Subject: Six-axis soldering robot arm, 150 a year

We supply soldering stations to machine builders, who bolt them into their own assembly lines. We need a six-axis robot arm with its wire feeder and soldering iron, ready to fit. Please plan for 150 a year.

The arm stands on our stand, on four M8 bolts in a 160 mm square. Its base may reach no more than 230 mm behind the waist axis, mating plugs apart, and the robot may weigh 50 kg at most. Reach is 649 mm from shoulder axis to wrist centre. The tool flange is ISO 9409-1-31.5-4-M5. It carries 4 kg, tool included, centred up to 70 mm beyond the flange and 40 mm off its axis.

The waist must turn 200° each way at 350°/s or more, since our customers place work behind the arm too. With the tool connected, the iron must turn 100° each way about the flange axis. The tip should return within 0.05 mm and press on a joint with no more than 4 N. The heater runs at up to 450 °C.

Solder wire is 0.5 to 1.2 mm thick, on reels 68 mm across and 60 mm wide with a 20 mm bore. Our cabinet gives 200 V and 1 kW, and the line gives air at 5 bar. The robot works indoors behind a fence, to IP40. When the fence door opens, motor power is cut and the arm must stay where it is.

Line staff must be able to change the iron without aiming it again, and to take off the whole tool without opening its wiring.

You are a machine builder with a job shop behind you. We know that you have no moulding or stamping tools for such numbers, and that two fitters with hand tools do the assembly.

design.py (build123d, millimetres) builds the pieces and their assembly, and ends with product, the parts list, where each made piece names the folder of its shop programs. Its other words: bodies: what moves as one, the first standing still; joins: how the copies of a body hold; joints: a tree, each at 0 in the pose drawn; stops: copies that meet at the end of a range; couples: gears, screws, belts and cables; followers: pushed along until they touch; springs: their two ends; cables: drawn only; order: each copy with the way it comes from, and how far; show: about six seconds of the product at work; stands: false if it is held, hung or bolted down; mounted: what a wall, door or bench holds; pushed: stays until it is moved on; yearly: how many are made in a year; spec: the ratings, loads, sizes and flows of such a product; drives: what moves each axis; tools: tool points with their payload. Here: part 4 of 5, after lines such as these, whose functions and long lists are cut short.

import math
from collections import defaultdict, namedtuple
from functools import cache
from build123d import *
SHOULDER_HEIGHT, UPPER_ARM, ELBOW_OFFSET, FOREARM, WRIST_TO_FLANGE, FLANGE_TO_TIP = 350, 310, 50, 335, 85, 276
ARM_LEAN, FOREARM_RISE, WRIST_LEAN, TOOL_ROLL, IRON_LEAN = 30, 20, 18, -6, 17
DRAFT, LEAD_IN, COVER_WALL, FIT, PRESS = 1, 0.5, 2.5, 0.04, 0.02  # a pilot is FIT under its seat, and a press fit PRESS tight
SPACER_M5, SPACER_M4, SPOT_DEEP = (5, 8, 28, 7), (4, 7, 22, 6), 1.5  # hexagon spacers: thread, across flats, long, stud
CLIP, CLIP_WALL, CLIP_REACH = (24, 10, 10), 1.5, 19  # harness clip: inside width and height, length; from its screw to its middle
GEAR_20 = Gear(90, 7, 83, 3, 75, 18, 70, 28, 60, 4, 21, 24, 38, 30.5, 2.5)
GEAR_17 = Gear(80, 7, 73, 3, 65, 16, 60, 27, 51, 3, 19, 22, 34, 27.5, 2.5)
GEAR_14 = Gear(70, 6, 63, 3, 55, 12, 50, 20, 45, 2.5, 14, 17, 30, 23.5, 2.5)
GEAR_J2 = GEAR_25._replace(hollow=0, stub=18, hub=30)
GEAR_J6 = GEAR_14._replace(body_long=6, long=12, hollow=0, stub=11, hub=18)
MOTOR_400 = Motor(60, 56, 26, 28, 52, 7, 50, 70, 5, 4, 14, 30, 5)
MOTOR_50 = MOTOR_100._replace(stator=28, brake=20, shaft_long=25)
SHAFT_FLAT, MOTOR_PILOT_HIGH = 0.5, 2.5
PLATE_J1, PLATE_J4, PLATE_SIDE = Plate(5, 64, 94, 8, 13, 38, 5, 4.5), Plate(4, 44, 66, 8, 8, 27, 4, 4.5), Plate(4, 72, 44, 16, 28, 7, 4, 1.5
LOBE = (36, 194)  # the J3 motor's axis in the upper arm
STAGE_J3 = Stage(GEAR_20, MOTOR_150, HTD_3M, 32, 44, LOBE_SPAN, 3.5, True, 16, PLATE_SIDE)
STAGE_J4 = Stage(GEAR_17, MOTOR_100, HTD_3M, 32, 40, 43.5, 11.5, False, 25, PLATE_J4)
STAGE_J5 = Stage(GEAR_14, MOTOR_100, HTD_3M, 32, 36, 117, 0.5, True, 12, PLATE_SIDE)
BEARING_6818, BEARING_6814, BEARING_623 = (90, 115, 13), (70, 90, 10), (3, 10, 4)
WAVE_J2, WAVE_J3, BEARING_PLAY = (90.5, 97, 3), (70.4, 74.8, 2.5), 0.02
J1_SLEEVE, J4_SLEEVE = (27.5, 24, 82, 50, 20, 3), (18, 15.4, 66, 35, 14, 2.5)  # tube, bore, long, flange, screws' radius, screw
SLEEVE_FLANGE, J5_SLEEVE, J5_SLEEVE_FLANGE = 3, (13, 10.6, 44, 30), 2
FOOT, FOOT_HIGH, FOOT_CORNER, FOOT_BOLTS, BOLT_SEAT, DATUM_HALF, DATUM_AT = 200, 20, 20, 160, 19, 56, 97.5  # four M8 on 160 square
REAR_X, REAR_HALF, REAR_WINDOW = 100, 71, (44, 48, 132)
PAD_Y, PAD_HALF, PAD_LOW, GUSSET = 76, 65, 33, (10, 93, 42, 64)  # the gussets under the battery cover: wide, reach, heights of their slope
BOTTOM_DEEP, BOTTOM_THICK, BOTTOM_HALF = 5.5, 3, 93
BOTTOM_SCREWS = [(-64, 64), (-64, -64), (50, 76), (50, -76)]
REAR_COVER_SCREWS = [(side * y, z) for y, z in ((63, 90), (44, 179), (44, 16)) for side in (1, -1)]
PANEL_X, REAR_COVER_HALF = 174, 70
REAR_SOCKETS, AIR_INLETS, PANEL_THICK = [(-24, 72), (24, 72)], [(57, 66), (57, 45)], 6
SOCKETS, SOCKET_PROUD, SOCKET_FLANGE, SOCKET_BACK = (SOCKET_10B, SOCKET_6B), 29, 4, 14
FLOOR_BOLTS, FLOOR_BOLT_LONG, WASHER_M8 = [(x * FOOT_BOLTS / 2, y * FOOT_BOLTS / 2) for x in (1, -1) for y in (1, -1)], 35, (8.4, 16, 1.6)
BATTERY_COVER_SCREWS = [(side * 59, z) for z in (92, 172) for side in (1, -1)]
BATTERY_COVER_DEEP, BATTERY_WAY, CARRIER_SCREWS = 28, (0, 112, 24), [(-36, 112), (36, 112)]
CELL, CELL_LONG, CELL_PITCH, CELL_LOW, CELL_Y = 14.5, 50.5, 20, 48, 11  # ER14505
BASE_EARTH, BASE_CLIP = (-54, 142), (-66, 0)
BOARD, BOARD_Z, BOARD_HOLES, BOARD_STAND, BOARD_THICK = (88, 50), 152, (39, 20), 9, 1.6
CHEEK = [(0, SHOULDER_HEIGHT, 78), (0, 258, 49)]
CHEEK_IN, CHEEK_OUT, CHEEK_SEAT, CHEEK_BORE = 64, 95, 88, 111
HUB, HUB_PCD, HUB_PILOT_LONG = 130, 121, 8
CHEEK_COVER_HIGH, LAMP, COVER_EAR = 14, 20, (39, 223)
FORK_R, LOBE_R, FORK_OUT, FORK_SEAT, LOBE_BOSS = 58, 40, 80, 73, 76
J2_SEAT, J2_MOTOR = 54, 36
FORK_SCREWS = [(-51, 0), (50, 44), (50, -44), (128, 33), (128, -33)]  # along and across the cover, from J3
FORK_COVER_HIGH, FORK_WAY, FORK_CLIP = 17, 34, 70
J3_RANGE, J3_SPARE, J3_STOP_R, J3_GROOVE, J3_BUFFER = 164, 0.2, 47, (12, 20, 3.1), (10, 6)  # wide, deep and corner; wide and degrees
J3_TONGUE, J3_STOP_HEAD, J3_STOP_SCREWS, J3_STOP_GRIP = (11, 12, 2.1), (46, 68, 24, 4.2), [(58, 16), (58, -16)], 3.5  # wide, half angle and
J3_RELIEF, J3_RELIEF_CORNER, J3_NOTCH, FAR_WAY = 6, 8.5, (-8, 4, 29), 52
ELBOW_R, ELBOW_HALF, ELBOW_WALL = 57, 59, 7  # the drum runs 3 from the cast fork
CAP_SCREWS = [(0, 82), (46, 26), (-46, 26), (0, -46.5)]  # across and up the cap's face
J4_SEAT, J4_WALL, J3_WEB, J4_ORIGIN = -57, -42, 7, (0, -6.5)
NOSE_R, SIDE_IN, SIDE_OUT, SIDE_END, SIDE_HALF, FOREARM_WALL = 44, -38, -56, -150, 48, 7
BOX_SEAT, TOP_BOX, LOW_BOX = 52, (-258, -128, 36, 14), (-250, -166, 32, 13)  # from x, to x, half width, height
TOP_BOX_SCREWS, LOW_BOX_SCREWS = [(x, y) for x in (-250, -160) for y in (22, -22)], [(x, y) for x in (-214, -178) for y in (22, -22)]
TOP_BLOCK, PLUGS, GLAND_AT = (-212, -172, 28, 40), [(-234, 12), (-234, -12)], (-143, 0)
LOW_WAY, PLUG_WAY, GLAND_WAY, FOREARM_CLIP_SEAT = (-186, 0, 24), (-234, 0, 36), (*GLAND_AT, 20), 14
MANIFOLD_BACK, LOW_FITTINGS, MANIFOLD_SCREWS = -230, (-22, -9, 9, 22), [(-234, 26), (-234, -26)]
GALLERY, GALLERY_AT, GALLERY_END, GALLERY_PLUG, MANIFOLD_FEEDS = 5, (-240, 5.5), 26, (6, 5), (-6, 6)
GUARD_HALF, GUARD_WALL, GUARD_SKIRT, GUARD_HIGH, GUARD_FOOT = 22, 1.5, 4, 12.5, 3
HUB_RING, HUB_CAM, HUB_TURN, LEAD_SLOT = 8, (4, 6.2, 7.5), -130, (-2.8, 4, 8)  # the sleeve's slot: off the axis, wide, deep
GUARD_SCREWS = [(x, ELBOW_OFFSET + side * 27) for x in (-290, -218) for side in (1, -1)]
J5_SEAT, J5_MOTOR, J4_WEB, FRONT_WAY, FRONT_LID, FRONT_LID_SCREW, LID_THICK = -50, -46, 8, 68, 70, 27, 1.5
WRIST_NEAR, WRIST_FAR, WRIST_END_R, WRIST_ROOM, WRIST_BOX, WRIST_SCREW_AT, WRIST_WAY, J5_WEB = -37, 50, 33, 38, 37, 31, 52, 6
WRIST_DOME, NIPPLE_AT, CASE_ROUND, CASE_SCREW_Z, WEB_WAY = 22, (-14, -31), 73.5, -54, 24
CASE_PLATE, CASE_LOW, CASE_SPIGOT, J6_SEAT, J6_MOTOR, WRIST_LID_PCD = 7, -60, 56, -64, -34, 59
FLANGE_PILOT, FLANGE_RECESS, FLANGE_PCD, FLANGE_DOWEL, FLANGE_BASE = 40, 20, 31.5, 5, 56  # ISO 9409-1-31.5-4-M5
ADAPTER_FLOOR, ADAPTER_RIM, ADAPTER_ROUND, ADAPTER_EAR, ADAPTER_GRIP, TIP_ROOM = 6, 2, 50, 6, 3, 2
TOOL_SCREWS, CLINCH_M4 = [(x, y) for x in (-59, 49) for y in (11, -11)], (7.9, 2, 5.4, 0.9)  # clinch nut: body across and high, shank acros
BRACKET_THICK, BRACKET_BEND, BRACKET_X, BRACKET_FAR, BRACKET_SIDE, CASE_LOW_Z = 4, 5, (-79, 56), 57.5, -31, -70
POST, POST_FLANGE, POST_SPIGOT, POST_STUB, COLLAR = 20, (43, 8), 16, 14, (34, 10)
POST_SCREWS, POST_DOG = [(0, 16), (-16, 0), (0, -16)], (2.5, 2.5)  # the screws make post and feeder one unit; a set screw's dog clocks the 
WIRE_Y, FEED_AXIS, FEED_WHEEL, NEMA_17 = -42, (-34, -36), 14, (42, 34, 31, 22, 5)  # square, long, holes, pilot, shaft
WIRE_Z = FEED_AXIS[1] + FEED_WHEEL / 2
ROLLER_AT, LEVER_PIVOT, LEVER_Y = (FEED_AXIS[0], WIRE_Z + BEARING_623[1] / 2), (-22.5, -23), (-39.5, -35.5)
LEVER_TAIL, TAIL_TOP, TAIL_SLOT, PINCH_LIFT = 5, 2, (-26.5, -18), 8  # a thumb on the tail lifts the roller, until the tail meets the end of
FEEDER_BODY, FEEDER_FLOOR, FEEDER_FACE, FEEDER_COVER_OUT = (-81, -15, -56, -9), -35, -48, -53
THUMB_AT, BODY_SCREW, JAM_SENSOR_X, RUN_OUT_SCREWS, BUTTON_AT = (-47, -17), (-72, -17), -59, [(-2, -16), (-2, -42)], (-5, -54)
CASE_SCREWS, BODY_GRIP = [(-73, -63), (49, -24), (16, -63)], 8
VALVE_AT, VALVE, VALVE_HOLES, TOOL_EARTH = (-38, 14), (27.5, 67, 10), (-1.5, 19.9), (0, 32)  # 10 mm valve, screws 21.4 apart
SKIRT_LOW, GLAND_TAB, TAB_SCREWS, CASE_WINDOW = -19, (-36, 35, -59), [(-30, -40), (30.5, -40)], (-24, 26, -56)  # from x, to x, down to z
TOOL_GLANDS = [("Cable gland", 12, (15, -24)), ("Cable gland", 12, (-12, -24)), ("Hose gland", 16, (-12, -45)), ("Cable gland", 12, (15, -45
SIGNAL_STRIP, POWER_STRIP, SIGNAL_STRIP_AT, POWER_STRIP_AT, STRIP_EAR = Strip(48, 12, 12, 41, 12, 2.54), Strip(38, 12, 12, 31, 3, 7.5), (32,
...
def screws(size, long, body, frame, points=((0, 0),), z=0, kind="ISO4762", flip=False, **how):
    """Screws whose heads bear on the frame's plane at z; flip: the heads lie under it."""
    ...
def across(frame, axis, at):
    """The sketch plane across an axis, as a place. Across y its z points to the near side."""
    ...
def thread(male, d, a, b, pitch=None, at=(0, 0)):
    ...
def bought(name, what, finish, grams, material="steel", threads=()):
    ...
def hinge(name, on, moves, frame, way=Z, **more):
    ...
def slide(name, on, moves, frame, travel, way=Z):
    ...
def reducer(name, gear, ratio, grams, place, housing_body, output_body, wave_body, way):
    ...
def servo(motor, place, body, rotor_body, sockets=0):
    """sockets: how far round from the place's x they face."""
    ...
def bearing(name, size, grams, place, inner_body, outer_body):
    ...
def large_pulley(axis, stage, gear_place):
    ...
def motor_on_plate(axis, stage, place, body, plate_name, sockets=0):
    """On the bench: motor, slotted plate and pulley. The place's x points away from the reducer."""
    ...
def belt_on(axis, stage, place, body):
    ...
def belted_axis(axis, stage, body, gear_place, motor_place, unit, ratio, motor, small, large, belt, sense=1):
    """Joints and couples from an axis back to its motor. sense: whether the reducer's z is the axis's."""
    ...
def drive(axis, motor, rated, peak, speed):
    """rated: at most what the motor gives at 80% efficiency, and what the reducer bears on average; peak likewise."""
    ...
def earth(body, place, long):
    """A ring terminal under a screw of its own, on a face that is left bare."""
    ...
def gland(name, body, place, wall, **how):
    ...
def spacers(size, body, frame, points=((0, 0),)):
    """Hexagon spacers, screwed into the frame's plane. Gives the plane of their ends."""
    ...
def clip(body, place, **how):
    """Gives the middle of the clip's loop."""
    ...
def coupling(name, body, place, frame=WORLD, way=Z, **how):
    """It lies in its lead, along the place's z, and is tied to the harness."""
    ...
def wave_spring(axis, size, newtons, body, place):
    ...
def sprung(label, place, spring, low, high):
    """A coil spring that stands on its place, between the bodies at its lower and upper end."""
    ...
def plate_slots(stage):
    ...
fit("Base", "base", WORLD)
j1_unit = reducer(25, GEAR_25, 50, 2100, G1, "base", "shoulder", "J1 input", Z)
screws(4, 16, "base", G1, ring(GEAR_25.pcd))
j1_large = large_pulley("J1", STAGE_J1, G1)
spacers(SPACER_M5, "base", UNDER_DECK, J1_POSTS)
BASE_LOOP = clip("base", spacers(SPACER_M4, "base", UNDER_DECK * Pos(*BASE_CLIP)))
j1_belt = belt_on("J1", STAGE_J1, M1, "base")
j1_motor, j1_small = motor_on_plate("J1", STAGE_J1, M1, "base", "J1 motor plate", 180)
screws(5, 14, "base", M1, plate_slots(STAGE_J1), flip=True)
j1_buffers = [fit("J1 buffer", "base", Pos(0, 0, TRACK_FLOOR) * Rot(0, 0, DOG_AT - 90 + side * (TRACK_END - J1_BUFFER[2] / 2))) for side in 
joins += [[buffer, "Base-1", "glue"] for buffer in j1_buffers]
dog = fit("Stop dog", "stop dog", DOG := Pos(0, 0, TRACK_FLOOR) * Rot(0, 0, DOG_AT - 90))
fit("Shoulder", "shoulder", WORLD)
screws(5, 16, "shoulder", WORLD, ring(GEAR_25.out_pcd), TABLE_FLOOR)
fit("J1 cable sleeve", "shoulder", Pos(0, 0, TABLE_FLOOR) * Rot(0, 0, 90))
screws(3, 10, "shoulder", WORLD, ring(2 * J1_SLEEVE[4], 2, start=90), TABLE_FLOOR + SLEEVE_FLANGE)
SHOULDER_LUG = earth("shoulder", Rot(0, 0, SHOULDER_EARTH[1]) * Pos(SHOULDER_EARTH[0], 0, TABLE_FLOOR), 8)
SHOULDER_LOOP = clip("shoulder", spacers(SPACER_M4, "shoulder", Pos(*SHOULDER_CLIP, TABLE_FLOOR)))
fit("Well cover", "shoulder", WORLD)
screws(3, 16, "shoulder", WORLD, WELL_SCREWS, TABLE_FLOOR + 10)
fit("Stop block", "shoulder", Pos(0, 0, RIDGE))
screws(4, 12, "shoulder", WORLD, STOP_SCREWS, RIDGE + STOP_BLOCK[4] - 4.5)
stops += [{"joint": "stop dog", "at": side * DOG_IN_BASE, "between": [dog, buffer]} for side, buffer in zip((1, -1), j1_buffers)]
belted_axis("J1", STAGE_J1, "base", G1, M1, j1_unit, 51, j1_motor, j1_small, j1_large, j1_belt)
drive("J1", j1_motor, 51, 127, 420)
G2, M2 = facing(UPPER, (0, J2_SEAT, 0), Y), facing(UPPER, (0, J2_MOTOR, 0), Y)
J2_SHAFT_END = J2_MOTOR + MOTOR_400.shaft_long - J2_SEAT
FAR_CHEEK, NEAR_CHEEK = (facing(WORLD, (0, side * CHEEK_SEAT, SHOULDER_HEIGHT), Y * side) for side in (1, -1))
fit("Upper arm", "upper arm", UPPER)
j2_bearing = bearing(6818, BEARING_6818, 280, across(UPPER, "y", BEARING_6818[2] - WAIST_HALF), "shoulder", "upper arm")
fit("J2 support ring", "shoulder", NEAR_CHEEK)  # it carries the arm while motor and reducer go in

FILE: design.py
wave_spring("J2", WAVE_J2, 200, "shoulder", NEAR_CHEEK * Pos(0, 0, J2_RING_STEP) * Rot(180, 0, 0))
bring("J2 support", NEAR_CHEEK)
screws(4, 16, "shoulder", NEAR_CHEEK, ring(HUB_PCD), CHEEK_OUT - CHEEK_SEAT)
j2_motor = servo(MOTOR_400, M2, "upper arm", "J2 rotor")
screws(5, 16, "upper arm", M2, ring(MOTOR_400.pcd, 4), -MOTOR_400.flange, flip=True)
j2_unit = reducer(25, GEAR_J2, 100, 2100, G2, "upper arm", "shoulder", "J2 rotor", Z)
places["Reducer 25 direct output"][0] = facing(WORLD, (0, J2_SEAT, SHOULDER_HEIGHT), Y)
screws(4, 16, "upper arm", G2, ring(GEAR_J2.pcd))
screws(5, 12, "J2 rotor", G2, z=J2_SHAFT_END + 4)
fit("J2 hub", "shoulder", FAR_CHEEK)
screws(5, 16, "shoulder", FAR_CHEEK, ring(GEAR_J2.out_pcd), CHEEK_OUT - CHEEK_SEAT)
screws(4, 16, "shoulder", FAR_CHEEK, ring(HUB_PCD), CHEEK_OUT - CHEEK_SEAT)
joins.append([j2_bearing[1], "Upper arm-1", "press"])
hinge("J2", "shoulder", "upper arm", G2, range=[-120 - ARM_LEAN, 120 - ARM_LEAN])
hinge("J2 rotor", "upper arm", "J2 rotor", G2)
couples.append({"follows": "J2 rotor", "drive": "J2", "ratio": -101, "between": [j2_unit[2], j2_unit[1]], "unit": True})
drive("J2", j2_motor, 103, 204, 336)

# ---- J3
LOBE_WAY = Vector(LOBE[0], 0, LOBE[1] - UPPER_ARM).normalized()
G3 = facing(UPPER, (0, -FORK_SEAT, UPPER_ARM), Y, LOBE_WAY)
M3 = facing(UPPER, (LOBE[0], -FORK_SEAT, LOBE[1]), -Y, LOBE_WAY)
FAR_FORK = facing(UPPER, (0, FORK_SEAT, UPPER_ARM), Y, LOBE_WAY)
aside()
fit("Elbow", "elbow", ELBOW)
j3_bearing = bearing(6814, BEARING_6814, 135, facing(ELBOW, (0, ELBOW_HALF - BEARING_6814[2], 0), Y), "upper arm", "elbow")
GROOVE_MIDDLE = across(ELBOW, "y", J3_GROOVE[1] / 2 - ELBOW_HALF)
put(j3_buffers := [copy("J3 buffer", "elbow", GROOVE_MIDDLE * Rot(0, 0, angle) * Rot(over, 0, 0)) for angle, over in zip(J3_BUFFER_FACES, (180, 0))], GROOVE_MIDDLE)
joins += [[buffer, "Elbow-1", "glue"] for buffer in j3_buffers]
bring("elbow", UPPER)
fit("J3 stop pin", "upper arm", G3, -Z)
screws(5, 14, "upper arm", G3, J3_STOP_SCREWS, -J3_STOP_GRIP, flip=True)
j3_unit = reducer(20, GEAR_20, 100, 1380, G3, "upper arm", "elbow", "J3 input", -Z)
places["Reducer 20 output"][0] = J3_OUTPUT = facing(ELBOW, (0, -FORK_SEAT, 0), Y)
screws(3, 16, "upper arm", G3, ring(GEAR_20.pcd), -GEAR_20.thick, flip=True)
screws(4, 16, "elbow", J3_OUTPUT, ring(GEAR_20.out_pcd), GEAR_20.long + J3_WEB)
aside()
fit("J3 support ring", "upper arm", FAR_FORK)
wave_spring("J3", WAVE_J3, 150, "upper arm", FAR_FORK * Pos(0, 0, J3_RING_STEP) * Rot(180, 0, 0))
bring("J3 support", FAR_FORK)
screws(3, 16, "upper arm", FAR_FORK, ring(GEAR_20.pcd), GEAR_20.thick)
joins.append([j3_bearing[1], "Elbow-1", "press"])
FORK_LOOP = clip("upper arm", FAR_FORK * Pos(FORK_CLIP, -CLIP_REACH, FORK_OUT - FORK_SEAT) * Rot(0, 0, 90))
j3_large = large_pulley("J3", STAGE_J3, G3)
j3_motor, j3_small = motor_on_plate("J3", STAGE_J3, M3, "upper arm", "Side motor plate", -90)
bring("J3 motor", M3)
screws(4, 10, "upper arm", M3, plate_slots(STAGE_J3), PLATE_SIDE.thick)
j3_belt = belt_on("J3", STAGE_J3, M3, "upper arm")
WAY_MOUTH = facing(UPPER, (LOBE[0], FORK_OUT, LOBE[1]), Y, LOBE_WAY)  # its y points to the front
for name, along in (("J3 motor coupling", 4.5), ("J3 encoder coupling", -4.5)):
    coupling(name, "upper arm", WAY_MOUTH * Pos(along, 7 - FAR_WAY / 2, -2) * Rot(180, 0, 0), WAY_MOUTH)
J3_NOW = 90 + ARM_LEAN - FOREARM_RISE
hinge("J3", "upper arm", "elbow", G3, range=[J3_NOW - J3_RANGE, J3_NOW])
belted_axis("J3", STAGE_J3, "upper arm", G3, M3, j3_unit, 101, j3_motor, j3_small, j3_large, j3_belt)
drive("J3", j3_motor, 49, 104, 250)

# ---- J4
G4 = facing(ELBOW, (J4_SEAT, *J4_AXIS), -X)
M4 = facing(ELBOW, (J4_WALL - SPOT_DEEP + SPACER_M4[2] + PLATE_J4.thick, *J4_MOTOR_AT), -X, -Z)
j4_unit = reducer(17, GEAR_17, 50, 1000, G4, "elbow", "forearm", "J4 input", Z)
screws(3, 12, "elbow", G4, ring(GEAR_17.pcd))
j4_large = large_pulley("J4", STAGE_J4, G4)
spacers(SPACER_M4, "elbow", across(ELBOW, "x", J4_WALL - SPOT_DEEP), J4_POSTS)
j4_belt = belt_on("J4", STAGE_J4, M4, "elbow")
j4_motor, j4_small = motor_on_plate("J4", STAGE_J4, M4, "elbow", "J4 motor plate", -90)
bring("J4 motor", M4, path=[toward(ELBOW, move) for move in (Z * PLATE_J4.slack, X * 8 + Z * PLATE_J4.slack, X * 21 + Z * 7, X * 21 + Z * 7 + CAP_NORMAL * 200)])
screws(4, 10, "elbow", M4, plate_slots(STAGE_J4), flip=True)
fit("Forearm", "forearm", ELBOW, -X)
screws(3, 14, "forearm", G4, ring(GEAR_17.out_pcd), GEAR_17.long + J4_WEB)
fit("J4 cable sleeve", "forearm", G4 * Pos(0, 0, GEAR_17.long + J4_WEB), Z, 400)
screws(2.5, 10, "forearm", G4, ring(2 * J4_SLEEVE[4], 2, start=0), GEAR_17.long + J4_WEB + SLEEVE_FLANGE)
CLIP_POST = spacers(SPACER_M4, "forearm", ELBOW * Pos(*GLAND_AT, FOREARM_CLIP_SEAT)) * Rot(0, 0, -90)
FOREARM_LOOP = clip("forearm", CLIP_POST, path=[toward(ELBOW, move) for move in (Z * 7.5, Z * 7.5 + Y * 14, Z * 7.5 + Y * 14 - X * 300)])
for name, y, slant in (("Signal coupling", -2, 0.35), ("Heater coupling", -16, 0.1)):  # over the J5 motor; they come up with the top box, through the way under its sockets
    coupling(name, "forearm", facing(ELBOW, (-190, y, 78), Vector(-1, slant, 0).normalized(), Z), path=[toward(ELBOW, move) for move in (Z * -20, Z * -20 - X * 300)])
FRONT = facing(ELBOW, (FOREARM_FRONT + 2, *J4_AXIS), -X)
fit("Front lid", "forearm", FRONT)
screws(3, 8, "forearm", FRONT, grid(FRONT_LID_SCREW, FRONT_LID_SCREW), LID_THICK, "ISO7380")
hinge("J4", "elbow", "forearm", G4, range=[-200, 200])
belted_axis("J4", STAGE_J4, "elbow", G4, M4, j4_unit, 51, j4_motor, j4_small, j4_large, j4_belt)
drive("J4", j4_motor, 15, 44, 540)

# ---- J5
G5, M5 = facing(ELBOW, (-FOREARM, J5_SEAT, ELBOW_OFFSET), Y), facing(ELBOW, (J5_MOTOR_AT[0], J5_MOTOR, ELBOW_OFFSET), -Y)
j5_unit = reducer(14, GEAR_14, 50, 620, G5, "forearm", "wrist", "J5 input", -Z)
places["Reducer 14 output"][0] = J5_OUTPUT = facing(WRIST, (0, J5_SEAT, 0), Y)
screws(3, 14, "forearm", G5, flange_holes(GEAR_14), -GEAR_14.thick, flip=True)
j5_large = large_pulley("J5", STAGE_J5, G5)
j5_motor, j5_small = motor_on_plate("J5", STAGE_J5, M5, "forearm", "Side motor plate")
bring("J5 motor", M5)
screws(4, 10, "forearm", M5, plate_slots(STAGE_J5), PLATE_SIDE.thick)
j5_belt = belt_on("J5", STAGE_J5, M5, "forearm")
for name, at, way in (("J5 motor coupling", (-165, -1, 54), Y), ("J5 encoder coupling", (-165, -3, 39), Y), ("J6 motor coupling", (-167, -35, 45), -Y), ("J6 encoder coupling", (-167, -37, 35), -Y)):
    coupling(name, "forearm", facing(ELBOW, at, way), ELBOW, -Y)
FOREARM_SIDE = across(ELBOW, "y", SIDE_OUT)
fit("J5 belt guard", "forearm", FOREARM_SIDE)
screws(3, 10, "forearm", FOREARM_SIDE, GUARD_SCREWS, GUARD_FOOT)
LEAD_HUB = across(WRIST, "y", SIDE_OUT) * Rot(0, 0, HUB_TURN)
fit("J5 cable sleeve", "wrist", LEAD_HUB * Rot(180, 0, 0) * Pos(0, 0, J5_SEAT + GEAR_14.long - SIDE_OUT))
fit("Wrist housing", "wrist", WRIST, Y)
screws(2.5, 12, "wrist", J5_OUTPUT, ring(GEAR_14.out_pcd), GEAR_14.long + J5_WEB)
joins.append([fit("J5 lead hub", "wrist", LEAD_HUB * Pos(0, 0, GUARD_HIGH + 0.3)), "J5 cable sleeve-1", "press"])
J5_NOW = 90 + FOREARM_RISE - WRIST_LEAN
# The ranges are the bare arm's. With the tool on, the controller keeps J5 between 80 up and 100 down, where the feeder clears the forearm
# at any roll, the tool clear of base and shoulder, and J6 within the slack of the tool's cables
hinge("J5", "forearm", "wrist", G5, range=[J5_NOW - 120, J5_NOW + 120])
belted_axis("J5", STAGE_J5, "forearm", G5, M5, j5_unit, 51, j5_motor, j5_small, j5_large, j5_belt)
drive("J5", j5_motor, 9, 23, 623)

# ---- J6
G6, M6 = facing(WRIST, (0, 0, J6_SEAT), -Z), facing(WRIST, (0, 0, J6_MOTOR), -Z, Y)
J6_SHAFT_END = J6_SEAT - J6_MOTOR + MOTOR_50.shaft_long
aside()
fit("Gear case", "wrist", WRIST)
j6_motor = servo(MOTOR_50, M6, "wrist", "J6 rotor")
screws(4, 12, "wrist", M6, ring(MOTOR_50.pcd, 2, start=45), -MOTOR_50.flange, flip=True)
j6_unit = reducer(14, GEAR_J6, 50, 430, G6, "wrist", "tool", "J6 rotor", Z)
places["Reducer 14 direct output"][0] = facing(FLANGE, (0, 0, WRIST_TO_FLANGE + J6_SEAT), -Z)
places["Reducer 14 direct wave generator"][0] = facing(WRIST, (0, 0, J6_SEAT), -Z, Y)
screws(3, 12, "wrist", G6, ring(GEAR_J6.pcd))
screws(3, 10, "J6 rotor", G6, z=J6_SHAFT_END + 4)
screws(4, 6, "wrist", facing(WRIST, (-CASE_ROUND / 2, 0, CASE_SCREW_Z), -X))
bring("J6 drive", WRIST, -Z)
screws(4, 14, "wrist", WRIST, grid(WRIST_SCREW_AT, WRIST_SCREW_AT), -WRIST_BOX - CASE_PLATE, flip=True)
aside()  # the dowel is pressed in with the flange's back on an anvil, so that J6's bearing takes none of the force
fit("Tool flange", "tool", FLANGE, -Z)
joins.append([fit("Flange dowel", "tool", FLANGE * Pos(FLANGE_PCD / 2, 0, -16), -Z), "Tool flange-1", "press"])
bring("tool flange", FLANGE, -Z)
screws(2.5, 10, "tool", FLANGE, ring(GEAR_J6.out_pcd), FLANGE_THICK - 3.5, flip=True)
hinge("J6", "wrist", "tool", G6, range=[TOOL_ROLL - 360, TOOL_ROLL + 360])
hinge("J6 rotor", "wrist", "J6 rotor", G6)
couples.append({"follows": "J6 rotor", "drive": "J6", "ratio": 51, "between": [j6_unit[2], j6_unit[1]], "unit": True})
drive("J6", j6_motor, 6, 18, 720)

# ---- battery board, connectors and covers
fit("Bottom plate", "base", Pos(0, 0, BOTTOM_DEEP - BOTTOM_THICK), -Z)
screws(4, 10, "base", WORLD, BOTTOM_SCREWS, BOTTOM_DEEP - BOTTOM_THICK, "ISO7380", True)
CARRIER, BOARD_PLACE = Pos(0, PAD_Y, 0), facing(WORLD, (0, PAD_Y + BOARD_STAND, BOARD_Z), Y)
fit("Cell carrier", "base", CARRIER, Y)
screws(4, 10, "base", across(WORLD, "y", PAD_Y + 3), CARRIER_SCREWS, flip=True)
fit("Battery board", "base", BOARD_PLACE)
screws(2.9, 9.5, "base", BOARD_PLACE, grid(*BOARD_HOLES), BOARD_THICK, "TAPPING")
bought("Cell", "lithium thionyl chloride cell ER14505, 3.6 V, with leads and plug", "purple plastic", 18)
put(cells := [copy("Cell", "base", CARRIER * Pos(x, y, CELL_LOW)) for x, y in CELLS], WORLD, Y)
joins += [[cell, "Cell carrier-1", "snap"] for cell in cells]
fit("Battery cover", "base", WORLD, Y)
screws(4, 10, "base", across(WORLD, "y", PAD_Y + 4), BATTERY_COVER_SCREWS, flip=True)
PANEL = across(WORLD, "x", PANEL_X)
bought("Power socket", "power inlet from the controller, for motors, brakes and heater: heavy-duty connector size 10B, 42 poles and earth, male, keyed, 250 V 10 A", "bright steel", 130, "aluminium")
bought("Signal socket", "supply and signal inlet from the controller, for encoders and tool: heavy-duty connector size 6B, 34 poles and earth, female, keyed, 160 V 10 A", "bright steel", 105, "aluminium")
pieces["Nut M4"], pieces["Washer M8"] = {"bought": "ISO4032 M4", "finish": "zinc steel"}, {"bought": "ISO7089 M8", "finish": "zinc steel"}
bought("Air inlet", "bulkhead push-in fitting, 6 mm tube to 4 mm", "bright steel", 14, "brass", [thread(True, 10, 0, -14, 1)])
bought("Inlet nut", "panel nut M10x1", "bright steel", 2, "brass", [thread(False, 10, 0, 4, 1)])
BASE_LUG = earth("base", facing(WORLD, (REAR_X, *BASE_EARTH), X, -Z), 8)
aside()
fit("Rear cover", "base", WORLD, X)
for name, size, at in zip(("Power socket", "Signal socket"), SOCKETS, REAR_SOCKETS):
    fit(name, "base", PANEL * Pos(*at))
    screws(4, 16, "base", PANEL, grid(*size.holes, at), SOCKET_FLANGE)
    put([copy("Nut M4", "base", PANEL * Pos(*hole, -PANEL_THICK - 3.2)) for hole in grid(*size.holes, at)], PANEL, -Z)
put([copy("Air inlet", "base", PANEL * Pos(*at)) for at in AIR_INLETS], PANEL)
put([copy("Inlet nut", "base", PANEL * Pos(*at, -PANEL_THICK - 4)) for at in AIR_INLETS], PANEL, -Z)
bring("rear cover", WORLD, X)
screws(4, 10, "base", across(WORLD, "x", REAR_X + 4), REAR_COVER_SCREWS)
bought("Floor bolt", f"socket cap screw M8, {FLOOR_BOLT_LONG} long, class 12.9, for the stand", "zinc steel", 19, threads=[thread(True, 8, 0, -FLOOR_BOLT_LONG)])
floor_bolts = []
for x, y in FLOOR_BOLTS:
    way_out = [toward(WORLD, move) for move in (Z * BOLT_SEAT * 2, Vector(x, y, BOLT_SEAT * 2))]
    put(copy("Washer M8", "base", Pos(x, y, BOLT_SEAT)), path=way_out)
    put(label := copy("Floor bolt", "base", Pos(x, y, BOLT_SEAT + WASHER_M8[2])), path=way_out)
    floor_bolts.append(label)

NEAR_COVER, FAR_COVER = across(WORLD, "y", -CHEEK_OUT), Rot(0, 0, 180) * across(WORLD, "y", -CHEEK_OUT)
LAMP_PLACE = NEAR_COVER * Pos(*CHEEK[0][:2], CHEEK_COVER_HIGH)
bought("Lamp bezel", "panel lamp 16 mm, amber LED 24 V", "black plastic", 6, "PC", [thread(True, 16, 0, -12, 1)])
bought("Lamp lens", "panel lamp 16 mm, amber LED 24 V", "#e08a12 plastic", 1, "PC")
bought("Large panel nut", "panel nut M16x1", "bright steel", 3, "brass", [thread(False, 16, 0, 3, 1)])
aside()
fit("Near shoulder cover", "shoulder", NEAR_COVER)
put([copy("Lamp bezel", "shoulder", LAMP_PLACE), copy("Lamp lens", "shoulder", LAMP_PLACE)], LAMP_PLACE)
joins.append(["Lamp lens-1", "Lamp bezel-1", "press"])  # the lamp is sold with its lens fitted
fit("Large panel nut", "shoulder", LAMP_PLACE * Pos(0, 0, -COVER_WALL - 3), -Z)
bring("near shoulder cover", NEAR_COVER)
fit("Far shoulder cover", "shoulder", FAR_COVER)
for place in (NEAR_COVER, FAR_COVER):
    screws(3, 16, "shoulder", place, cheek_screws(-1), 10)
for side in (-1, 1):
    fit("Elbow cover", "upper arm", place := facing(UPPER, (0, side * FORK_OUT, UPPER_ARM), Y * side, LOBE_WAY))
    screws(4, 12, "upper arm", place, FORK_SCREWS, 4)
fit("Elbow cap", "elbow", ELBOW, CAP_NORMAL)
screws(3, 8, "elbow", ELBOW * CAP_FACE.location, CAP_SCREWS, 3)
fit("Forearm cover", "forearm", FOREARM_SIDE)
screws(3, 12, "forearm", FOREARM_SIDE, FOREARM_COVER_SCREWS, 6)
fit("Wrist lid", "wrist", place := facing(WRIST, (0, WRIST_FAR, 0), Y))
screws(2.5, 6, "wrist", place, ring(WRIST_LID_PCD, 3, start=-90), 1.5)
bought("Grease nipple", "grease nipple M4", "bright steel", 2, threads=[thread(True, 4, 0, -5)])
fit("Grease nipple", "wrist", facing(WRIST, (-WRIST_BOX, *NIPPLE_AT), -X))

TOP, LOW = ELBOW * Pos(0, 0, ELBOW_OFFSET + BOX_SEAT), ELBOW * Pos(0, 0, ELBOW_OFFSET - BOX_SEAT) * Rot(180, 0, 0)
PLUG_LONG = 46
PLUG_STEPS, PLUG_NUT_STEPS = [(12, -8, 0), (17, 0, 4), (15, 4, PLUG_LONG)], [(17, PLUG_LONG, PLUG_LONG + 11), (12, PLUG_LONG + 11, PLUG_LONG + 15)]
TOOL_PLUGS = {"Tool plug": "circular connector M12, A-coded, 12 poles 30 V 1.5 A, screened, with its panel socket M12x1",
              "Tool power plug": "circular power connector M12, S-coded, 2 poles and earth, 630 V 12 A, with its panel socket M12x1"}
for name, what in TOOL_PLUGS.items():
    bought(name, what, "nickel", 32, "brass", [thread(True, 12, 0, -8, 1)])
    bought(name + " nut", what, "#4a2620 plastic", 4, "PA6")
for name, size, grams in (("Hose gland", 16, 5), ("Cable gland", 12, 3)):
    bought(name, f"cable gland M{size}x1.5", "black plastic", grams, "PA6", [thread(True, size, 0, -8, 1.5)])
    bought(name + " nut", f"gland nut M{size}x1.5", "bright steel", 2, "brass", [thread(False, size, 0, 3, 1.5)])
bought("Panel nut", "panel nut M12x1", "bright steel", 2, "brass", [thread(False, 12, 0, 3, 1)])
bought("Air outlet", "push-in fitting M5 for 4 mm tube, with sealing ring and blanking plug", "black plastic", 4, "brass", [thread(True, 5, 0, -4)])
bought("Tube stud", "push-in fitting M5 for 4 mm tube, with sealing ring", "nickel", 3, "brass", [thread(True, 5, 0, -4)])
bought("Gallery plug", "screw plug M6 with sealing coat", "zinc steel", 1, threads=[thread(True, GALLERY_PLUG[0], 0, -GALLERY_PLUG[1])])
aside()
fit("Top box", "forearm", TOP)
for name, at in zip(TOOL_PLUGS, PLUGS):
    put([copy(part, "forearm", TOP * Pos(*at, TOP_BOX[3])) for part in (name, name + " nut")], TOP)
gland("Hose gland", "forearm", TOP * Pos(*GLAND_AT, TOP_BOX[3]), 3)
put([copy("Panel nut", "forearm", TOP * Pos(*at, TOP_BOX[3] - 6)) for at in PLUGS], TOP, -Z)
bring("top box", TOP)
screws(3, 16, "forearm", TOP, TOP_BOX_SCREWS, TOP_BOX[3] - 4)
AIR_FEEDS = [facing(LOW, (MANIFOLD_BACK, y, GALLERY_AT[1]), X) for y in MANIFOLD_FEEDS]
aside()
fit("Air manifold", "forearm", LOW)
fit("Gallery plug", "forearm", facing(LOW, (GALLERY_AT[0], -LOW_BOX[2], GALLERY_AT[1]), -Y))
put([copy("Air outlet", "forearm", facing(LOW, (LOW_BOX[0], y, GALLERY_AT[1]), -X)) for y in LOW_FITTINGS], LOW, -X)
put([copy("Tube stud", "forearm", place) for place in AIR_FEEDS], LOW, X)
bring("air manifold", LOW)
screws(3, 16, "forearm", LOW, MANIFOLD_SCREWS, LOW_BOX[3] - 3)
fit("Lower box", "forearm", LOW)
screws(3, 14, "forearm", LOW, LOW_BOX_SCREWS, LOW_BOX[3] - 4)

# ---- feeder; the whole tool is built on the bench
SIDE, FEED = across(TOOL, "y", BRACKET_SIDE), facing(TOOL, (FEED_AXIS[0], BRACKET_INNER, FEED_AXIS[1]), -Y)
WHEEL, ROLLER = FEED * Pos(0, 0, BRACKET_THICK + 1.5), facing(TOOL, (ROLLER_AT[0], WIRE_Y + BEARING_623[2] / 2, ROLLER_AT[1]), -Y)
PIVOT, SPINDLE_PLACE = facing(TOOL, (LEVER_PIVOT[0], FEEDER_FLOOR, LEVER_PIVOT[1]), -Y), SIDE * Pos(*SPOOL_AT)
OUTLET = facing(TOOL, (FEEDER_BODY[0], WIRE_Y, WIRE_Z), -X)
JAM_REACH = BRACKET_SIDE - WIRE_Y - PLUNGER_HEAD[0] / 2 - 0.4
bought("Feed stepper", "stepper motor NEMA 17, 24 V 1 A, 0.25 N m", "black paint", 220, threads=[thread(False, 3, 0, -5.5, at=at) for at in grid(NEMA_17[2] / 2, NEMA_17[2] / 2)])
bought("Feed stepper shaft", "stepper motor NEMA 17, 24 V 1 A, 0.25 N m", "bright steel", 7)
bought("Shoulder screw", "shoulder screw 4 x 4.6, M3", "bright steel", 1, threads=[thread(True, 3, 0, -3.5)])
bought("Jam sensor", "inductive proximity sensor M4x0.5, 24 V, senses at 0.8", "bright steel", 3, threads=[thread(True, 4, 0, -JAM_REACH, 0.5)])
bought("Run-out sensor", "solder wire sensor with flared ceramic eye, 24 V", "#dfe2e6 plastic", 8, "PBT-GF30")
bought("Feed button", "push button 8 mm, 24 V", "black plastic", 4, "PA6", [thread(True, 8, 0, -9, 0.75)])
bought("Button nut", "panel nut M8x0.75", "bright steel", 1, "brass", [thread(False, 8, 0, 2, 0.75)])
bought("Tube sleeve", "push-in fitting, female M4, for 3 mm guide tube", "#0f9a5e plastic", 3, "brass", [thread(False, PLUNGER_STEM, 0, PLUNGER_THREAD)])
bought("Slide valve", "solenoid valve 5/2, 10 wide, spring return, 24 V 0.4 W, with push-in ports and silencers", "grey plastic", 55, "aluminium")
bought("Hose grommet", "rubber grommet 11 x 14 x 2.5", "black rubber", 1, "rubber NBR")
bought("Cover thumb screw", "knurled thumb screw M3x10", "aluminium", 6, "aluminium", [thread(True, 3, 0, -10)])
bought("Spool knob", "knurled knob 18 with steel stud M5x10", "black plastic", 8, "PA6", [thread(True, 5, 0, -10)])
bought("Reel", "solder wire 0.8 mm on its reel, 500 g", "#0f9a78 plastic", 30, "PS")
bought("Solder", "solder wire 0.8 mm on its reel, 500 g", "bright tin", 500, "tin")
pieces["Flange dowel"], pieces["Slide dowel"] = {"bought": "ISO2338 5x24"}, {"bought": f"ISO2338 {SLIDE_DOWEL[0]}x{SLIDE_DOWEL[1]}"}
pieces["Clinch nut M4"] = {"bought": "CLINCH M4", "finish": "zinc steel"}
bought("Signal terminals", "terminal strip, push-in, 12 poles of which two are type K, 160 V 6 A, with screw flanges", "green plastic", 8, "PA6")
bought("Power terminals", "terminal strip, push-in, 2 poles and earth, 400 V 16 A, touch-proof, with screw flanges", "grey plastic", 8, "PA6")

fit("Tool adapter", "tool", TOOL, -Z)
screws(5, 10, "tool", FLANGE, ring(FLANGE_PCD, 4), -ADAPTER_GRIP, "ISO7380", True)
UNDER_BRACKET, BRACKET_TAB = facing(TOOL, (0, 0, -BRACKET_THICK), -Z), across(TOOL, "y", BRACKET_FAR)
aside()
fit("Feeder bracket", "tool", TOOL, -Z)
joins += [[fit("Clinch nut M4", "tool", UNDER_BRACKET * Pos(x, -y)), "Feeder bracket-1", "press"] for x, y in TOOL_SCREWS]
fit("Tool post", "tool", TOOL, -Z)
screws(4, 12, "tool", TOOL, POST_SCREWS)
SIGNAL_TERMINALS, POWER_TERMINALS = facing(TOOL, (*SIGNAL_STRIP_AT, -BRACKET_THICK), -Z, Y), facing(TOOL, (*POWER_STRIP_AT, -BRACKET_THICK), -Z)
for name, strip, place in (("Signal terminals", SIGNAL_STRIP, SIGNAL_TERMINALS), ("Power terminals", POWER_STRIP, POWER_TERMINALS)):
    fit(name, "tool", place)
    screws(3, STRIP_EAR + BRACKET_THICK, "tool", place, ring(strip.screws, 2, start=0), STRIP_EAR)
TOOL_LUG = earth("tool", facing(TOOL, (*TOOL_EARTH, -BRACKET_THICK), -Z, Y), 6)
aside()
fit("Feeder body", "tool", TOOL, -Y)
aside()
fit("Pinch lever", "pinch lever", TOOL, -Y)
roller = bearing(623, BEARING_623, 1.5, ROLLER, "pinch lever", "pinch roller")
screws(3, 8, "pinch lever", ROLLER, z=BEARING_623[2], kind="ISO7380")
bring("pinch lever", TOOL, -Y)
fit("Shoulder screw", "tool", PIVOT)
SPRING_PLACE = TOOL * Pos(ROLLER_AT[0], SPRING_Y - 0.5, SPRING_Z[0])
sprung(fit("Pinch spring", "tool", SPRING_PLACE, Z, 14), SPRING_PLACE, PINCH_SPRING, "pinch lever", "tool")
screws(5, 4, "tool", SPRING_PLACE, z=FEEDER_BODY[3] - SPRING_Z[0], kind="ISO4026")
bring("feeder body", TOOL, -Y)
screws(3, 12, "tool", SIDE, [BODY_SCREW], BODY_GRIP)
fit("Jam sensor", "tool", facing(TOOL, (JAM_SENSOR_X, BRACKET_SIDE, WIRE_Z), Y))
fit("Run-out sensor", "tool", TOOL, -Y)
screws(3, 8, "tool", SIDE, RUN_OUT_SCREWS, 4, "ISO7380")
fit("Feed button", "tool", SIDE * Pos(*BUTTON_AT))
put(copy("Button nut", "tool", SIDE * Pos(*BUTTON_AT, -BRACKET_THICK - 2)), path=[toward(TOOL, Y * 8), toward(TOOL, Y * 8 - Z * 100)])
plunger = fit("Jam plunger", "jam plunger", OUTLET)
sprung(fit("Jam spring", "tool", place := OUTLET * Pos(0, 0, JAM_SEAT)), place, JAM_SPRING, "jam plunger", "tool")
fit("Nozzle", "tool", OUTLET)
fit("Tube sleeve", "jam plunger", OUTLET * Pos(0, 0, SLEEVE_AT))
fit("Spool spindle", "tool", SPINDLE_PLACE)
screws(5, 12, "tool", SPINDLE_PLACE, z=-BRACKET_THICK, flip=True)
fit("Slide valve", "tool", VALVE_PLACE := TOOL * Pos(*VALVE_AT, -BRACKET_THICK), -Z)
aside()
put(stepper := [copy("Feed stepper", "tool", FEED), copy("Feed stepper shaft", "feed wheel", FEED)], FEED)
feed_wheel = fit("Feed wheel", "feed wheel", WHEEL)
screws(3, 4, "feed wheel", facing(WHEEL, (NEMA_17[4] / 2 - SHAFT_FLAT + 4, 0, 3.5), X), kind="ISO4026")
bring("feed motor", FEED, path=[toward(TOOL, Y * 22), toward(TOOL, Y * 22 - Z * 150)])
screws(3, 16, "tool", SIDE, STEPPER_SCREWS, BODY_GRIP)
screws(3, VALVE[2] + BRACKET_THICK, "tool", TOOL, VALVE_SCREWS, -BRACKET_THICK - VALVE[2], flip=True)
for name, _, at in TOOL_GLANDS:
    gland(name, "tool", BRACKET_TAB * Pos(*at) * Rot(180, 0, 0), BRACKET_THICK, path=[toward(TOOL, Y * -7), toward(TOOL, Y * -7 - Z * 150)])
aside()
fit("Feeder case", "tool", TOOL)
fit("Hose grommet", "tool", TOOL * Pos(*HOSE_WAY, CASE_LOW_Z), -Z)
bring("feeder case", TOOL, Y)
screws(2.9, 13, "tool", SIDE, CASE_SCREWS, kind="TAPPING")
screws(3, 6, "tool", BRACKET_TAB, TAB_SCREWS, -COVER_WALL, "ISO7380", True)
fit("Feeder cover", "tool", TOOL, -Y)
fit("Cover thumb screw", "tool", across(TOOL, "y", FEEDER_COVER_OUT) * Pos(*THUMB_AT))
REEL = SPINDLE_PLACE * Pos(0, 0, SPOOL_STAND)
put([copy("Reel", "spool", REEL), copy("Solder", "spool", REEL)], REEL)
retainer = fit("Spool retainer", "retainer", REEL * Pos(0, 0, SPOOL_WIDE))
sprung(fit("Drag spring", "tool", place := REEL * Pos(0, 0, SPOOL_WIDE + SPRING_SEAT)), place, DRAG_SPRING, "retainer", "tool")
knob = fit("Spool knob", "tool", SPINDLE_PLACE * Pos(0, 0, SPINDLE_END))
slide("retainer", "tool", "retainer", place, RETAINER_FLOAT)
stops += [{"joint": "retainer", "at": 0, "between": [retainer, "Reel-1"]}, {"joint": "retainer", "at": RETAINER_FLOAT, "between": [retainer, knob]}]
hinge("feed", "tool", "feed wheel", WHEEL)
hinge("pinch", "tool", "pinch lever", PIVOT, range=[-PINCH_LIFT, 0])
slide("jam", "tool", "jam plunger", OUTLET, JAM_TRAVEL)
stops += [{"joint": "pinch", "at": 0, "between": [roller[1], feed_wheel]}, {"joint": "pinch", "at": -PINCH_LIFT, "between": ["Pinch lever-1", "Feeder body-1"]},
          {"joint": "jam", "at": 0, "between": [plunger, "Feeder body-1"]}, {"joint": "jam", "at": JAM_TRAVEL, "between": [plunger, "Nozzle-1"]}]
hinge("pinch roller", "pinch lever", "pinch roller", ROLLER)
hinge("spool", "tool", "spool", REEL, holds_by=[retainer, "Reel-1"])
# Lever and roller are drawn as they rest without wire. The wire lifts them by its thickness, turns the roller and draws the spool round
couples.append({"follows": "pinch roller", "drive": "feed", "between": [roller[1], feed_wheel], "friction": True})
drives.append({"joint": "feed", "by": stepper, "rated": 0.2, "peak": 0.25, "speed": 410, "brake": False})

# ---- iron head
fit("Post collar", "tool", TOOL * Pos(0, 0, BAR_Z[1]), -Z)
screws(4, 6, "tool", facing(TOOL, (-POST / 2 - 6 + 0.015, 0, BAR_Z[1] + COLLAR[1] / 2), -X), kind="ISO4026")
AIR_SLIDE = "air cylinder with slide table, bore 6, stroke 10, with ball guide"
bought("Slide body", AIR_SLIDE, "#d9cdbb anodised aluminium", 45, "aluminium",
       [{**thread(False, 3, 0, 0), "from": [x, DROP_THICK, z], "to": [x, DROP_THICK - 7, z]} for x, z in SLIDE_HOLES]
       + [{**thread(False, 5, 0, 0), "from": [SLIDE_X[0], PORT_Y, z], "to": [SLIDE_X[0] + 4.5, PORT_Y, z]} for z in PORTS])
bought("Slide table", AIR_SLIDE, "bright steel", 25, threads=[{**thread(False, 2, 0, 0), "from": [TABLE_X, y, z], "to": [SLIDE_X[1], y, z]} for y, z in RAIL_SCREWS + CUSHION_STOP_SCREWS])
BALL_SLIDE = "precision ball slide 17 x 6 x 30, all stainless, lightly preloaded, with grease for 200 C"
bought("Cushion rail", BALL_SLIDE, "stainless steel", 7)
bought("Cushion carriage", BALL_SLIDE, "stainless steel", 13, threads=[{**thread(False, 2, 0, 0), "from": [BLOCK_FRONT, y, z], "to": [BLOCK_FRONT - 4, y, z]} for y, z in BLOCK_SCREWS])
bought("Speed valve", "air flow control valve M5", "black plastic", 5, "brass", [thread(True, 5, 0, -3.5)])
bought("Hose stay", "ring clamp for an 11 mm hose, on a stem with a fixing eye", "nickel", 14, "brass")
bought("Heater", "plug-in heater cartridge 100 V 200 W with taper nose, ceramic collar, earthed sheath, type K thermocouple and thermal fuse", "stainless steel", 20)
bought("Iron tip", "soldering tip for a 1:10 taper: copper under 0.3 of iron, tinned point, black chrome behind it", "blackened steel", 16, "copper")
HEATER_SOCKET = "heater socket with five leads, ceramic in a steel shell, 4 poles of which two are type K, and a leading earth contact, 250 V 3 A"
bought("Heater socket", HEATER_SOCKET, "stainless steel", 4)
bought("Heater contacts", HEATER_SOCKET, "brass", 2, "brass")
bought("Heater plug", "circular power connector M12, K-coded, 4 poles and earth, 630 V 12 A, with its panel socket M12x1", "nickel", 24, "brass", [thread(True, 12, 0, -6, 1)])
bought("Holder bush", f"plain bush {HOLDER} E10 x {BUSH[0]} x {BUSH[1]}, for 250 C", "black plastic", 0.5, "PPS-GF40")
bought("Release screw", "slotted knurled screw M4 with a 3 mm dog", "nickel", 4, threads=[thread(True, 4, 0, -5)])
bought("Clamp screw", "knurled thumb screw M4x8, stainless", "blackened steel", 3, threads=[thread(True, 4, 0, -8)])
bought("Dog screw", "set screw with dog point ISO 4028 M4x6", "blackened steel", 0.4, threads=[thread(True, 4, 0, POST_DOG[1] - 6)])
bought("Aim screw", "knurled thumb screw M3x16", "blackened steel", 3, threads=[thread(True, 3, 0, -16)])
bought("Needle", f"solder needle, stainless, bore {NEEDLE_BORE}, with knurled M3 shank", "stainless steel", 0.6, threads=[thread(True, GUIDE_THREAD, GUIDE_SPAN[0], GUIDE_WAY[0] - 1)])
bought("Tube fitting", "end fitting M3 for 3 mm guide tube, with thumb screw", "black plastic", 3, "brass", [thread(True, GUIDE_THREAD, 0, 1 - GUIDE_THREAD_DEEP)])
NEEDLE_WAY = Vector(on_needle(1)[0], 0, on_needle(1)[1] - 1)
NEEDLE, CLAMP_AT = facing(IRON, (0, 0, 1), NEEDLE_WAY, Y), on_needle(NEEDLE_CLAMP_AT)
CLAMP, LINK_FAR = facing(IRON, (CLAMP_AT[0], 0, CLAMP_AT[1]), Y, NEEDLE_WAY), across(IRON, "y", NEEDLE_BLOCK[1] + LINK_THICK)
aside()
fit("Clamp bar", "tool", TOOL)
fit("Drop plate", "tool", TOOL, Y)
screws(4, 12, "tool", across(TOOL, "y", 4 - BAR_HALF), [(x, BAR_MID) for x in BAR_SCREWS])
fit("Angle plate", "tool", TOOL, Y)
screws(3, 12, "tool", across(TOOL, "y", DROP_THICK + ANGLE_THICK), DROP_SCREWS, flip=True)
STAY = TOOL * Pos(round_tip(*STAY_AT)[0], DROP_THICK - 4.5, round_tip(*STAY_AT)[1]) * Rot(0, STAY_AT[1], 0)
fit("Hose stay", "tool", STAY, -Y)
screws(3, 14, "tool", facing(STAY, (0, -4.5, 0), -Y), kind="ISO7380")
PLATE_FAR = across(IRON, "y", DROP_THICK + ANGLE_THICK)
joins += [[fit("Slide dowel", "tool", PLATE_FAR * Pos(*at), -Z), "Angle plate-1", "press"] for at in SLIDE_DOWEL_HOLES]
aside()
put(air_slide := [copy("Slide body", "tool", IRON), copy("Slide table", "iron", IRON)], IRON)
put([copy("Speed valve", "tool", facing(IRON, (SLIDE_X[0], PORT_Y, z), -X)) for z in PORTS], IRON, -X)
bring("air slide", IRON, -Y)
screws(3, 10, "tool", PLATE_FAR, SLIDE_HOLES, flip=True)
put([copy("Cushion rail", "iron", IRON), copy("Cushion carriage", "tip", IRON)], IRON, X)
cushion_stop = fit("Cushion stop", "iron", IRON, X)
screws(2, 4, "iron", across(IRON, "x", TABLE_X + SMALL_GRIP), RAIL_SCREWS + CUSHION_STOP_SCREWS)
CUSHION_PLACE = IRON * Pos((TABLE_X + BLOCK_FRONT) / 2, 0, CUSHION_SEAT)
sprung(fit("Cushion spring", "iron", CUSHION_PLACE, X), CUSHION_PLACE, CUSHION_SPRING, "iron", "tip")
aside()
heater_block = fit("Heater block", "tip", IRON)
joins += [[fit("Holder bush", "tip", IRON * Pos(0, 0, z), way), "Heater block-1", "press"] for z, way in zip(BUSH_Z, (-Z, Z))]
put([copy("Heater socket", "tip", IRON), copy("Heater contacts", "tip", IRON)], IRON)
joins.append(["Heater socket-1", "Heater block-1", "press"])
aside()
fit("Heater hood", "tip", IRON)
fit("Heater plug", "tip", HEATER_PLUG := facing(IRON, (HEATER_PLUG_AT[0], BLOCK_HALF, HEATER_PLUG_AT[1]), Y))
bring("heater hood", IRON, X)
screws(3, 16, "tip", across(IRON, "x", BLOCK_REAR + HOOD_GRIP), HOOD_SCREWS)
fit("Needle arm", "tip", IRON, -Z)
screws(3, 16, "tip", IRON, ARM_SCREWS, NEEDLE_ARM_Z[0], flip=True)
bring("heater block", IRON, X)
screws(2, 5, "tip", across(IRON, "x", BLOCK_FRONT + SMALL_GRIP), BLOCK_SCREWS)
aside()
fit("Heater holder", "tip", IRON)
fit("Heater", "tip", IRON, -Z)
screws(3, 4, "tip", facing(IRON, (0, SHAFT_FLAT - HEATER / 2 - 4, HEATER_SET_Z), -Y), kind="ISO4026")
fit("Iron tip", "tip", IRON, -Z)
fit("Heater cap", "tip", IRON, -Z)
bring("iron", IRON, -Z)
fit("Release screw", "tip", facing(IRON, (0, -BLOCK_HALF, RELEASE_Z), -Y))
fit("Clamp screw", "tip", facing(IRON, (0, FIT / 2 - HOLDER / 2 - 8, CLAMP_Z), -Y))
fit("Needle block", "tip", IRON, -Z)
fit("Needle pin", "tip", IRON * Pos(NEEDLE_PIN_X, 0, 0), -Z)
screws(4, 10, "tip", facing(IRON, (NEEDLE_PIN_X - NEEDLE_PIN / 2 - 10 + 0.01, 0, sum(NEEDLE_ARM_Z) / 2), -X), kind="ISO4026")
fit("Aim screw", "tip", facing(IRON, (NEEDLE_PIN_X - PIN_FLAT - 16, 0, AIM_Z), -X))
fit("Needle link", "tip", IRON, Y)
screws(3, 10, "tip", LINK_FAR, LINK_SCREWS, flip=True)
fit("Needle clamp", "tip", CLAMP, -Z)
screws(3, 8, "tip", LINK_FAR, [CLAMP_AT], flip=True)
fit("Needle guide", "tip", NEEDLE)
put(copy("Needle", "tip", NEEDLE), path=[toward(NEEDLE, -Z * 5.5), toward(NEEDLE, -Z * 5.5 - X * 100)])
fit("Tube fitting", "tip", NEEDLE * Pos(0, 0, GUIDE_SPAN[1]) * Rot(0, 0, 180))
screws(3, 6, "tip", CLAMP, z=-GUIDE / 2 - 6, kind="ISO4026", flip=True)
bring("head", TOOL, -Z)
fit("Dog screw", "tool", facing(TOOL, (0, POST_STUB / 2 + 6 - POST_DOG[1], BAR_MID), Y))
screws(4, 16, "tool", across(TOOL, "y", 4 - BAR_HALF), [(BAR_CLAMP, BAR_MID)])
joins.append(["Clamp bar-1", "Tool post-1", "clamp"])
bring("tool", TOOL, -Z)
screws(4, 10, "tool", TOOL, TOOL_SCREWS, ADAPTER_FLOOR + ADAPTER_RIM - 4, path=[toward(TOOL, Z * 15), toward(TOOL, Z * 15 + Y * 200)])
slide("iron", "tool", "iron", IRON * Pos(SLIDE_X[1], 0, sum(SLIDE_Z) / 2), STROKE, -Z)
slide("cushion", "iron", "tip", IRON * Pos(TABLE_X + RAIL_HIGH, 0, sum(CUSHION_Z) / 2), CUSHION)
stops += [{"joint": "cushion", "at": at, "between": [heater_block, cushion_stop]} for at in (0, CUSHION)]
drives.append({"joint": "iron", "by": air_slide, "rated": 11, "peak": 14, "speed": 100, "brake": False})

# ================================================================ made pieces
WHITE, BLACK, ALU, STEEL = "#dfe2e6 paint", "black paint", "anodised aluminium", "zinc steel"
for material, finish, names in (
    ("aluminium A356", WHITE, ("Base", "Shoulder", "Upper arm", "Elbow", "Forearm", "Wrist housing")),
    ("PA12", WHITE, ("Battery cover", "Near shoulder cover", "Far shoulder cover", "Well cover", "Elbow cover", "Forearm cover", "Top box", "Lower box", "Wrist lid", "Feeder case", "Feeder cover")),
    ("PA12", BLACK, ("Rear cover", "Elbow cap")),
    ("PA12", "grey plastic", ("Cell carrier", "J5 belt guard", "J5 lead hub")),
    ("aluminium 6061-T6", WHITE, ("Gear case", "Air manifold", "Heater hood")),
    ("aluminium 6061-T6", ALU, ("Motor pulley 5M", "Motor pulley 3M", "J1 large pulley", "J3 large pulley", "J4 large pulley", "J5 large pulley", "Tool post", "Post collar", "Spool spindle",
                                "Spool retainer", "Nozzle", "Clamp bar", "Drop plate", "Angle plate", "Needle arm", "Tool adapter", "Cushion stop")),
    ("aluminium 6061-T6", "#d9cdbb anodised aluminium", ("Heater block",)),
    ("aluminium 6061-T6", "#0f9a5e anodised aluminium", ("Feeder body",)),
    ("aluminium 6061-T6", "black anodised aluminium", ("Needle block",)),
    ("aluminium 5052-H32", WHITE, ("Feeder bracket", "Front lid")),
    ("mild steel S235", STEEL, ("Bottom plate", "J1 motor plate", "J4 motor plate", "Side motor plate")),
    ("steel C45", "blackened steel", ("J2 hub", "J2 support ring", "J3 support ring", "Stop block", "Stop dog", "J3 stop pin", "Pinch lever", "Feed wheel")),
    ("steel C45", "nickel", ("Tool flange",)),
    ("stainless steel 303", "stainless steel", ("Heater holder", "Heater cap", "Needle clamp", "Needle pin")),
    ("stainless steel 304", "stainless steel", ("Needle link", "Needle guide", "Jam plunger")),
    ("acetal (POM)", "white plastic", ("J1 cable sleeve", "J4 cable sleeve", "J5 cable sleeve")),
    ("TPU", "#b9772b rubber", ("J1 buffer", "J3 buffer")),
    ("spring steel", "bright steel", ("Pinch spring", "Drag spring", "Jam spring")),
    ("stainless steel 304", "stainless steel", ("Cushion spring",)),
    ("FR4", "green", ("Battery board",)),
):
    pieces.update({name: {"folder": name.lower().replace(" ", "_"), "material": material, "finish": finish} for name in names})

for name, listed in {"Nozzle": [thread(True, NOZZLE_THREAD, NOZZLE_RELIEF[1], NOZZLE_BACK)], "Jam plunger": [thread(True, PLUNGER_STEM, SLEEVE_AT, SLEEVE_AT + PLUNGER_THREAD)],
                     "Spool spindle": [thread(False, 5, SPINDLE_END, SPINDLE_END - SPINDLE_THREAD), thread(False, 5, 0, SPINDLE_THREAD)],
                     "Heater holder": [thread(True, CAP_THREAD, HOLDER_LOW, CAP_TOP - 1, 1)], "Heater cap": [thread(False, CAP_THREAD, CAP_TOP, COLLAR_LOW, 1)]}.items():
    pieces[name]["threads"] = listed
pieces["Feeder body"]["threads"] = [{**thread(False, NOZZLE_THREAD, 0, 0), "from": [FEEDER_BODY[0], WIRE_Y, WIRE_Z], "to": [FEEDER_BODY[0] + NOZZLE_SEAT, WIRE_Y, WIRE_Z]}]

# Supply rails, all from the cabinet, whose two-channel stop circuit cuts the drives and the heater and drops the brakes:
#   200 V three-phase from six fused servo drives: J1, J2 2.6 A (7.8 peak); J3 1.6 A (4.8); J4, J5 0.9 A (2.7); J6 0.8 A (2.4). The controller caps their draw at 650 W together. Power socket, one lead to each motor.
#   24 V 3 A, fused, from the safety board's brake outputs, for six brakes that take 1.7 A: power socket, two more cores of each motor lead.
#   24 V 3 A, fused, from the tool's own supply, which stays on with the door open: lamp, wire sensors, feed button, slide valve and the stepper's driver take 1.3 A.
#   5 V 0.6 A and the data pairs of the six encoders: signal socket, battery board, one lead to each encoder. The cells keep them at 3.6 V, through diodes and a fuse.
#   Tool signals, 12 cores at 24 V or less: the stepper's phases (quarter steps of 0.055 mm), 24 V and 0 V, two sensors, button, valve, and the thermocouple
#     pair in a screen of its own. Signal socket, tool lead, signal coupling, tool plug, signal terminals.
#   100 V 2 A, fused, from the heater switch, with an earth core, in a lead of its own: power socket, heater coupling, tool power plug, power terminals, heater plug, heater socket.
#     The heater's cable has five cores: 100 V and earth end on the power terminals, and the thermocouple pair on the signal terminals.
#   Earth: power socket, signal socket, the earth screws of base and shoulder; a core of each motor lead to the link that carries that motor; the heater's lead to
#     the tool plugs' shells, the bracket's earth screw, and through the heater socket's earth contact to the heater's sheath, holder, cap and tip.
#   Air at up to 0.5 MPa: first inlet, manifold with its four plugged outlets, hose gland, slide valve, the slide's two ports. Without current the valve
#     lifts the iron. The second inlet is a plugged spare.
# Inside the arm a lead has no jacket: it is a bunch of loose, greased ETFE cores. Power cores are 0.5 mm2 and 1.3 across for J1 and J2, and 0.25 mm2 and 0.95 across
# for the others. All encoder cores are AWG 26, 0.13 mm2 and 0.8 across, which the board's JST ZH contacts take; an encoder's 0.1 A loses 0.05 V in the longest.
# They run in one braided sleeve, held by four clips, with 350 mm free for J1's twist and 310 for J3 and J4. The sleeve, the couplings' ties and the motors' plugs are not drawn
# The loom is crimped and tested on the bench, and threaded from the base outward. Only slim couplings pass the J4 sleeve, one after the other, and only J6's two pass
# the J5 sleeve, from the wrist. For a new belt at J5 these two are parted at the hand hole; at J4 the six in the forearm are parted and drawn back; at J1 the
# board's plugs and the inlets' inserts pass through the belt.
cables = []


def via(body, frame, at, way):
    return [body, point(frame, *at), toward(frame, Vector(way).normalized())]


def cable(d, finish, *through):
    cables.append({"d": d, "finish": finish, "through": list(through)})


# The harness: body, frame, middle, heading, and the direction in which it lies flat
HARNESS = [
    ("base", BASE_LOOP, (0, 6, 0), (0, -1, 0), (1, 0, 0)), ("base", BASE_LOOP, (0, -6, 0), (0, -1, 0), (1, 0, 0)),
    ("base", WORLD, (-40, 40, 88), (0.2, 0, -1), (1, 0, 0.2)), ("base", WORLD, (-20, 21, 42), (0.5, -1, 0), (1, 0.5, 0)),
    ("base", WORLD, (0, 0, 74), (0, 0, 1), (1, 0, 0)), ("base", WORLD, (0, 0, 122), (0, 0, 1), (1, 0, 0)), ("shoulder", WORLD, (0, 0, 212), (0, 0, 1), (1, 0, 0)),
    ("shoulder", SHOULDER_LOOP, (0, 4, 0), (0, -1, 0), (1, 0, 0)), ("shoulder", SHOULDER_LOOP, (0, -6, 0), (0, -1, 0), (1, 0, 0)),
    ("shoulder", WORLD, (-4, -70, 242), (0, -1, 0.1), (1, 0, 0)), ("shoulder", WORLD, (0, -100.7, 274), (0, 0, 1), (1, 0, 0)),
    ("shoulder", WORLD, (0, -100.7, 300), (0, 0, 1), (1, 0, 0)), ("shoulder", WORLD, (-18, -96, 345), (0, 0.2, 1), (1, 0, 0)),
    ("upper arm", UPPER, (0, -74, 32.5), (0, 1, 0), (1, 0, 0)), ("upper arm", UPPER, (0, -40, 38), (0, 1, 0.4), (1, 0, 0)),
    ("upper arm", UPPER, (14, -5, 85), (0.2, 0.3, 1), (1, 0, 0)), ("upper arm", UPPER, (32, 30, 156), (0.1, 0.3, 1), (1, 0, 0)),
    ("upper arm", UPPER, (36, 60, 190), (0, 1, 0.2), (1, 0, 0.3)), ("upper arm", FORK_LOOP, (0, -22, 0), (0, 1, 0), (1, 0, 0)), ("upper arm", FORK_LOOP, (0, 40, 0), (0, 1, 0), (1, 0, 0)),
    ("upper arm", UPPER, (2, 62, 302), (0, -1, 0), (1, 0, 0.3)), ("elbow", ELBOW, (18, 32, 24), (0.5, -0.4, 1), (1, 0, -0.5)),
    ("elbow", ELBOW, (12, 6, 52), (-1, -0.5, 0), (0, 0, -1)), ("elbow", ELBOW, (-22, 0, 50), (-1, 0, 0), (0, 0, -1)), ("forearm", ELBOW, (-97, 0, 50), (-1, 0, 0), (0, -1, 0)),
    ("forearm", FOREARM_LOOP, (0, 6, 0), (0, -1, 0), (1, 0, 0)), ("forearm", FOREARM_LOOP, (0, -6, 0), (0, -1, 0), (1, 0, 0)),
]
TO_SHOULDER, TO_LAMP, TO_J2, TO_J3, TO_J4, TO_FOREARM = 7, 12, 13, 16, 21, len(HARNESS)


def in_harness(count, u, v):
    """The first stations of the harness, for the lead that lies at (u, v) in it."""
    return [via(body, frame, Vector(at) + Vector(flat).normalized() * u + Vector(way).cross(Vector(flat)).normalized() * v, way) for body, frame, at, way, flat in HARNESS[:count]]


def from_panel(y, z, lane):
    """From the connector panel, past the J1 motor's near side at the height of its lane."""
    return [via("base", PANEL, (y, z, -SOCKET_BACK), (0, 0, -1)), via("base", WORLD, (98, -37, lane), (-1, 0, 0)), via("base", WORLD, (45, -44, lane), (-1, -0.1, 0))]


def power_run(y, z, lane, count, u, v):
    """From the panel into the harness."""
    return [*from_panel(y, z, lane), via("base", WORLD, (-24 + u / 2, -50 + u, (lane + 122) / 2 + 8), (-1, 0.3, 0.6)), *in_harness(count, u, v)]
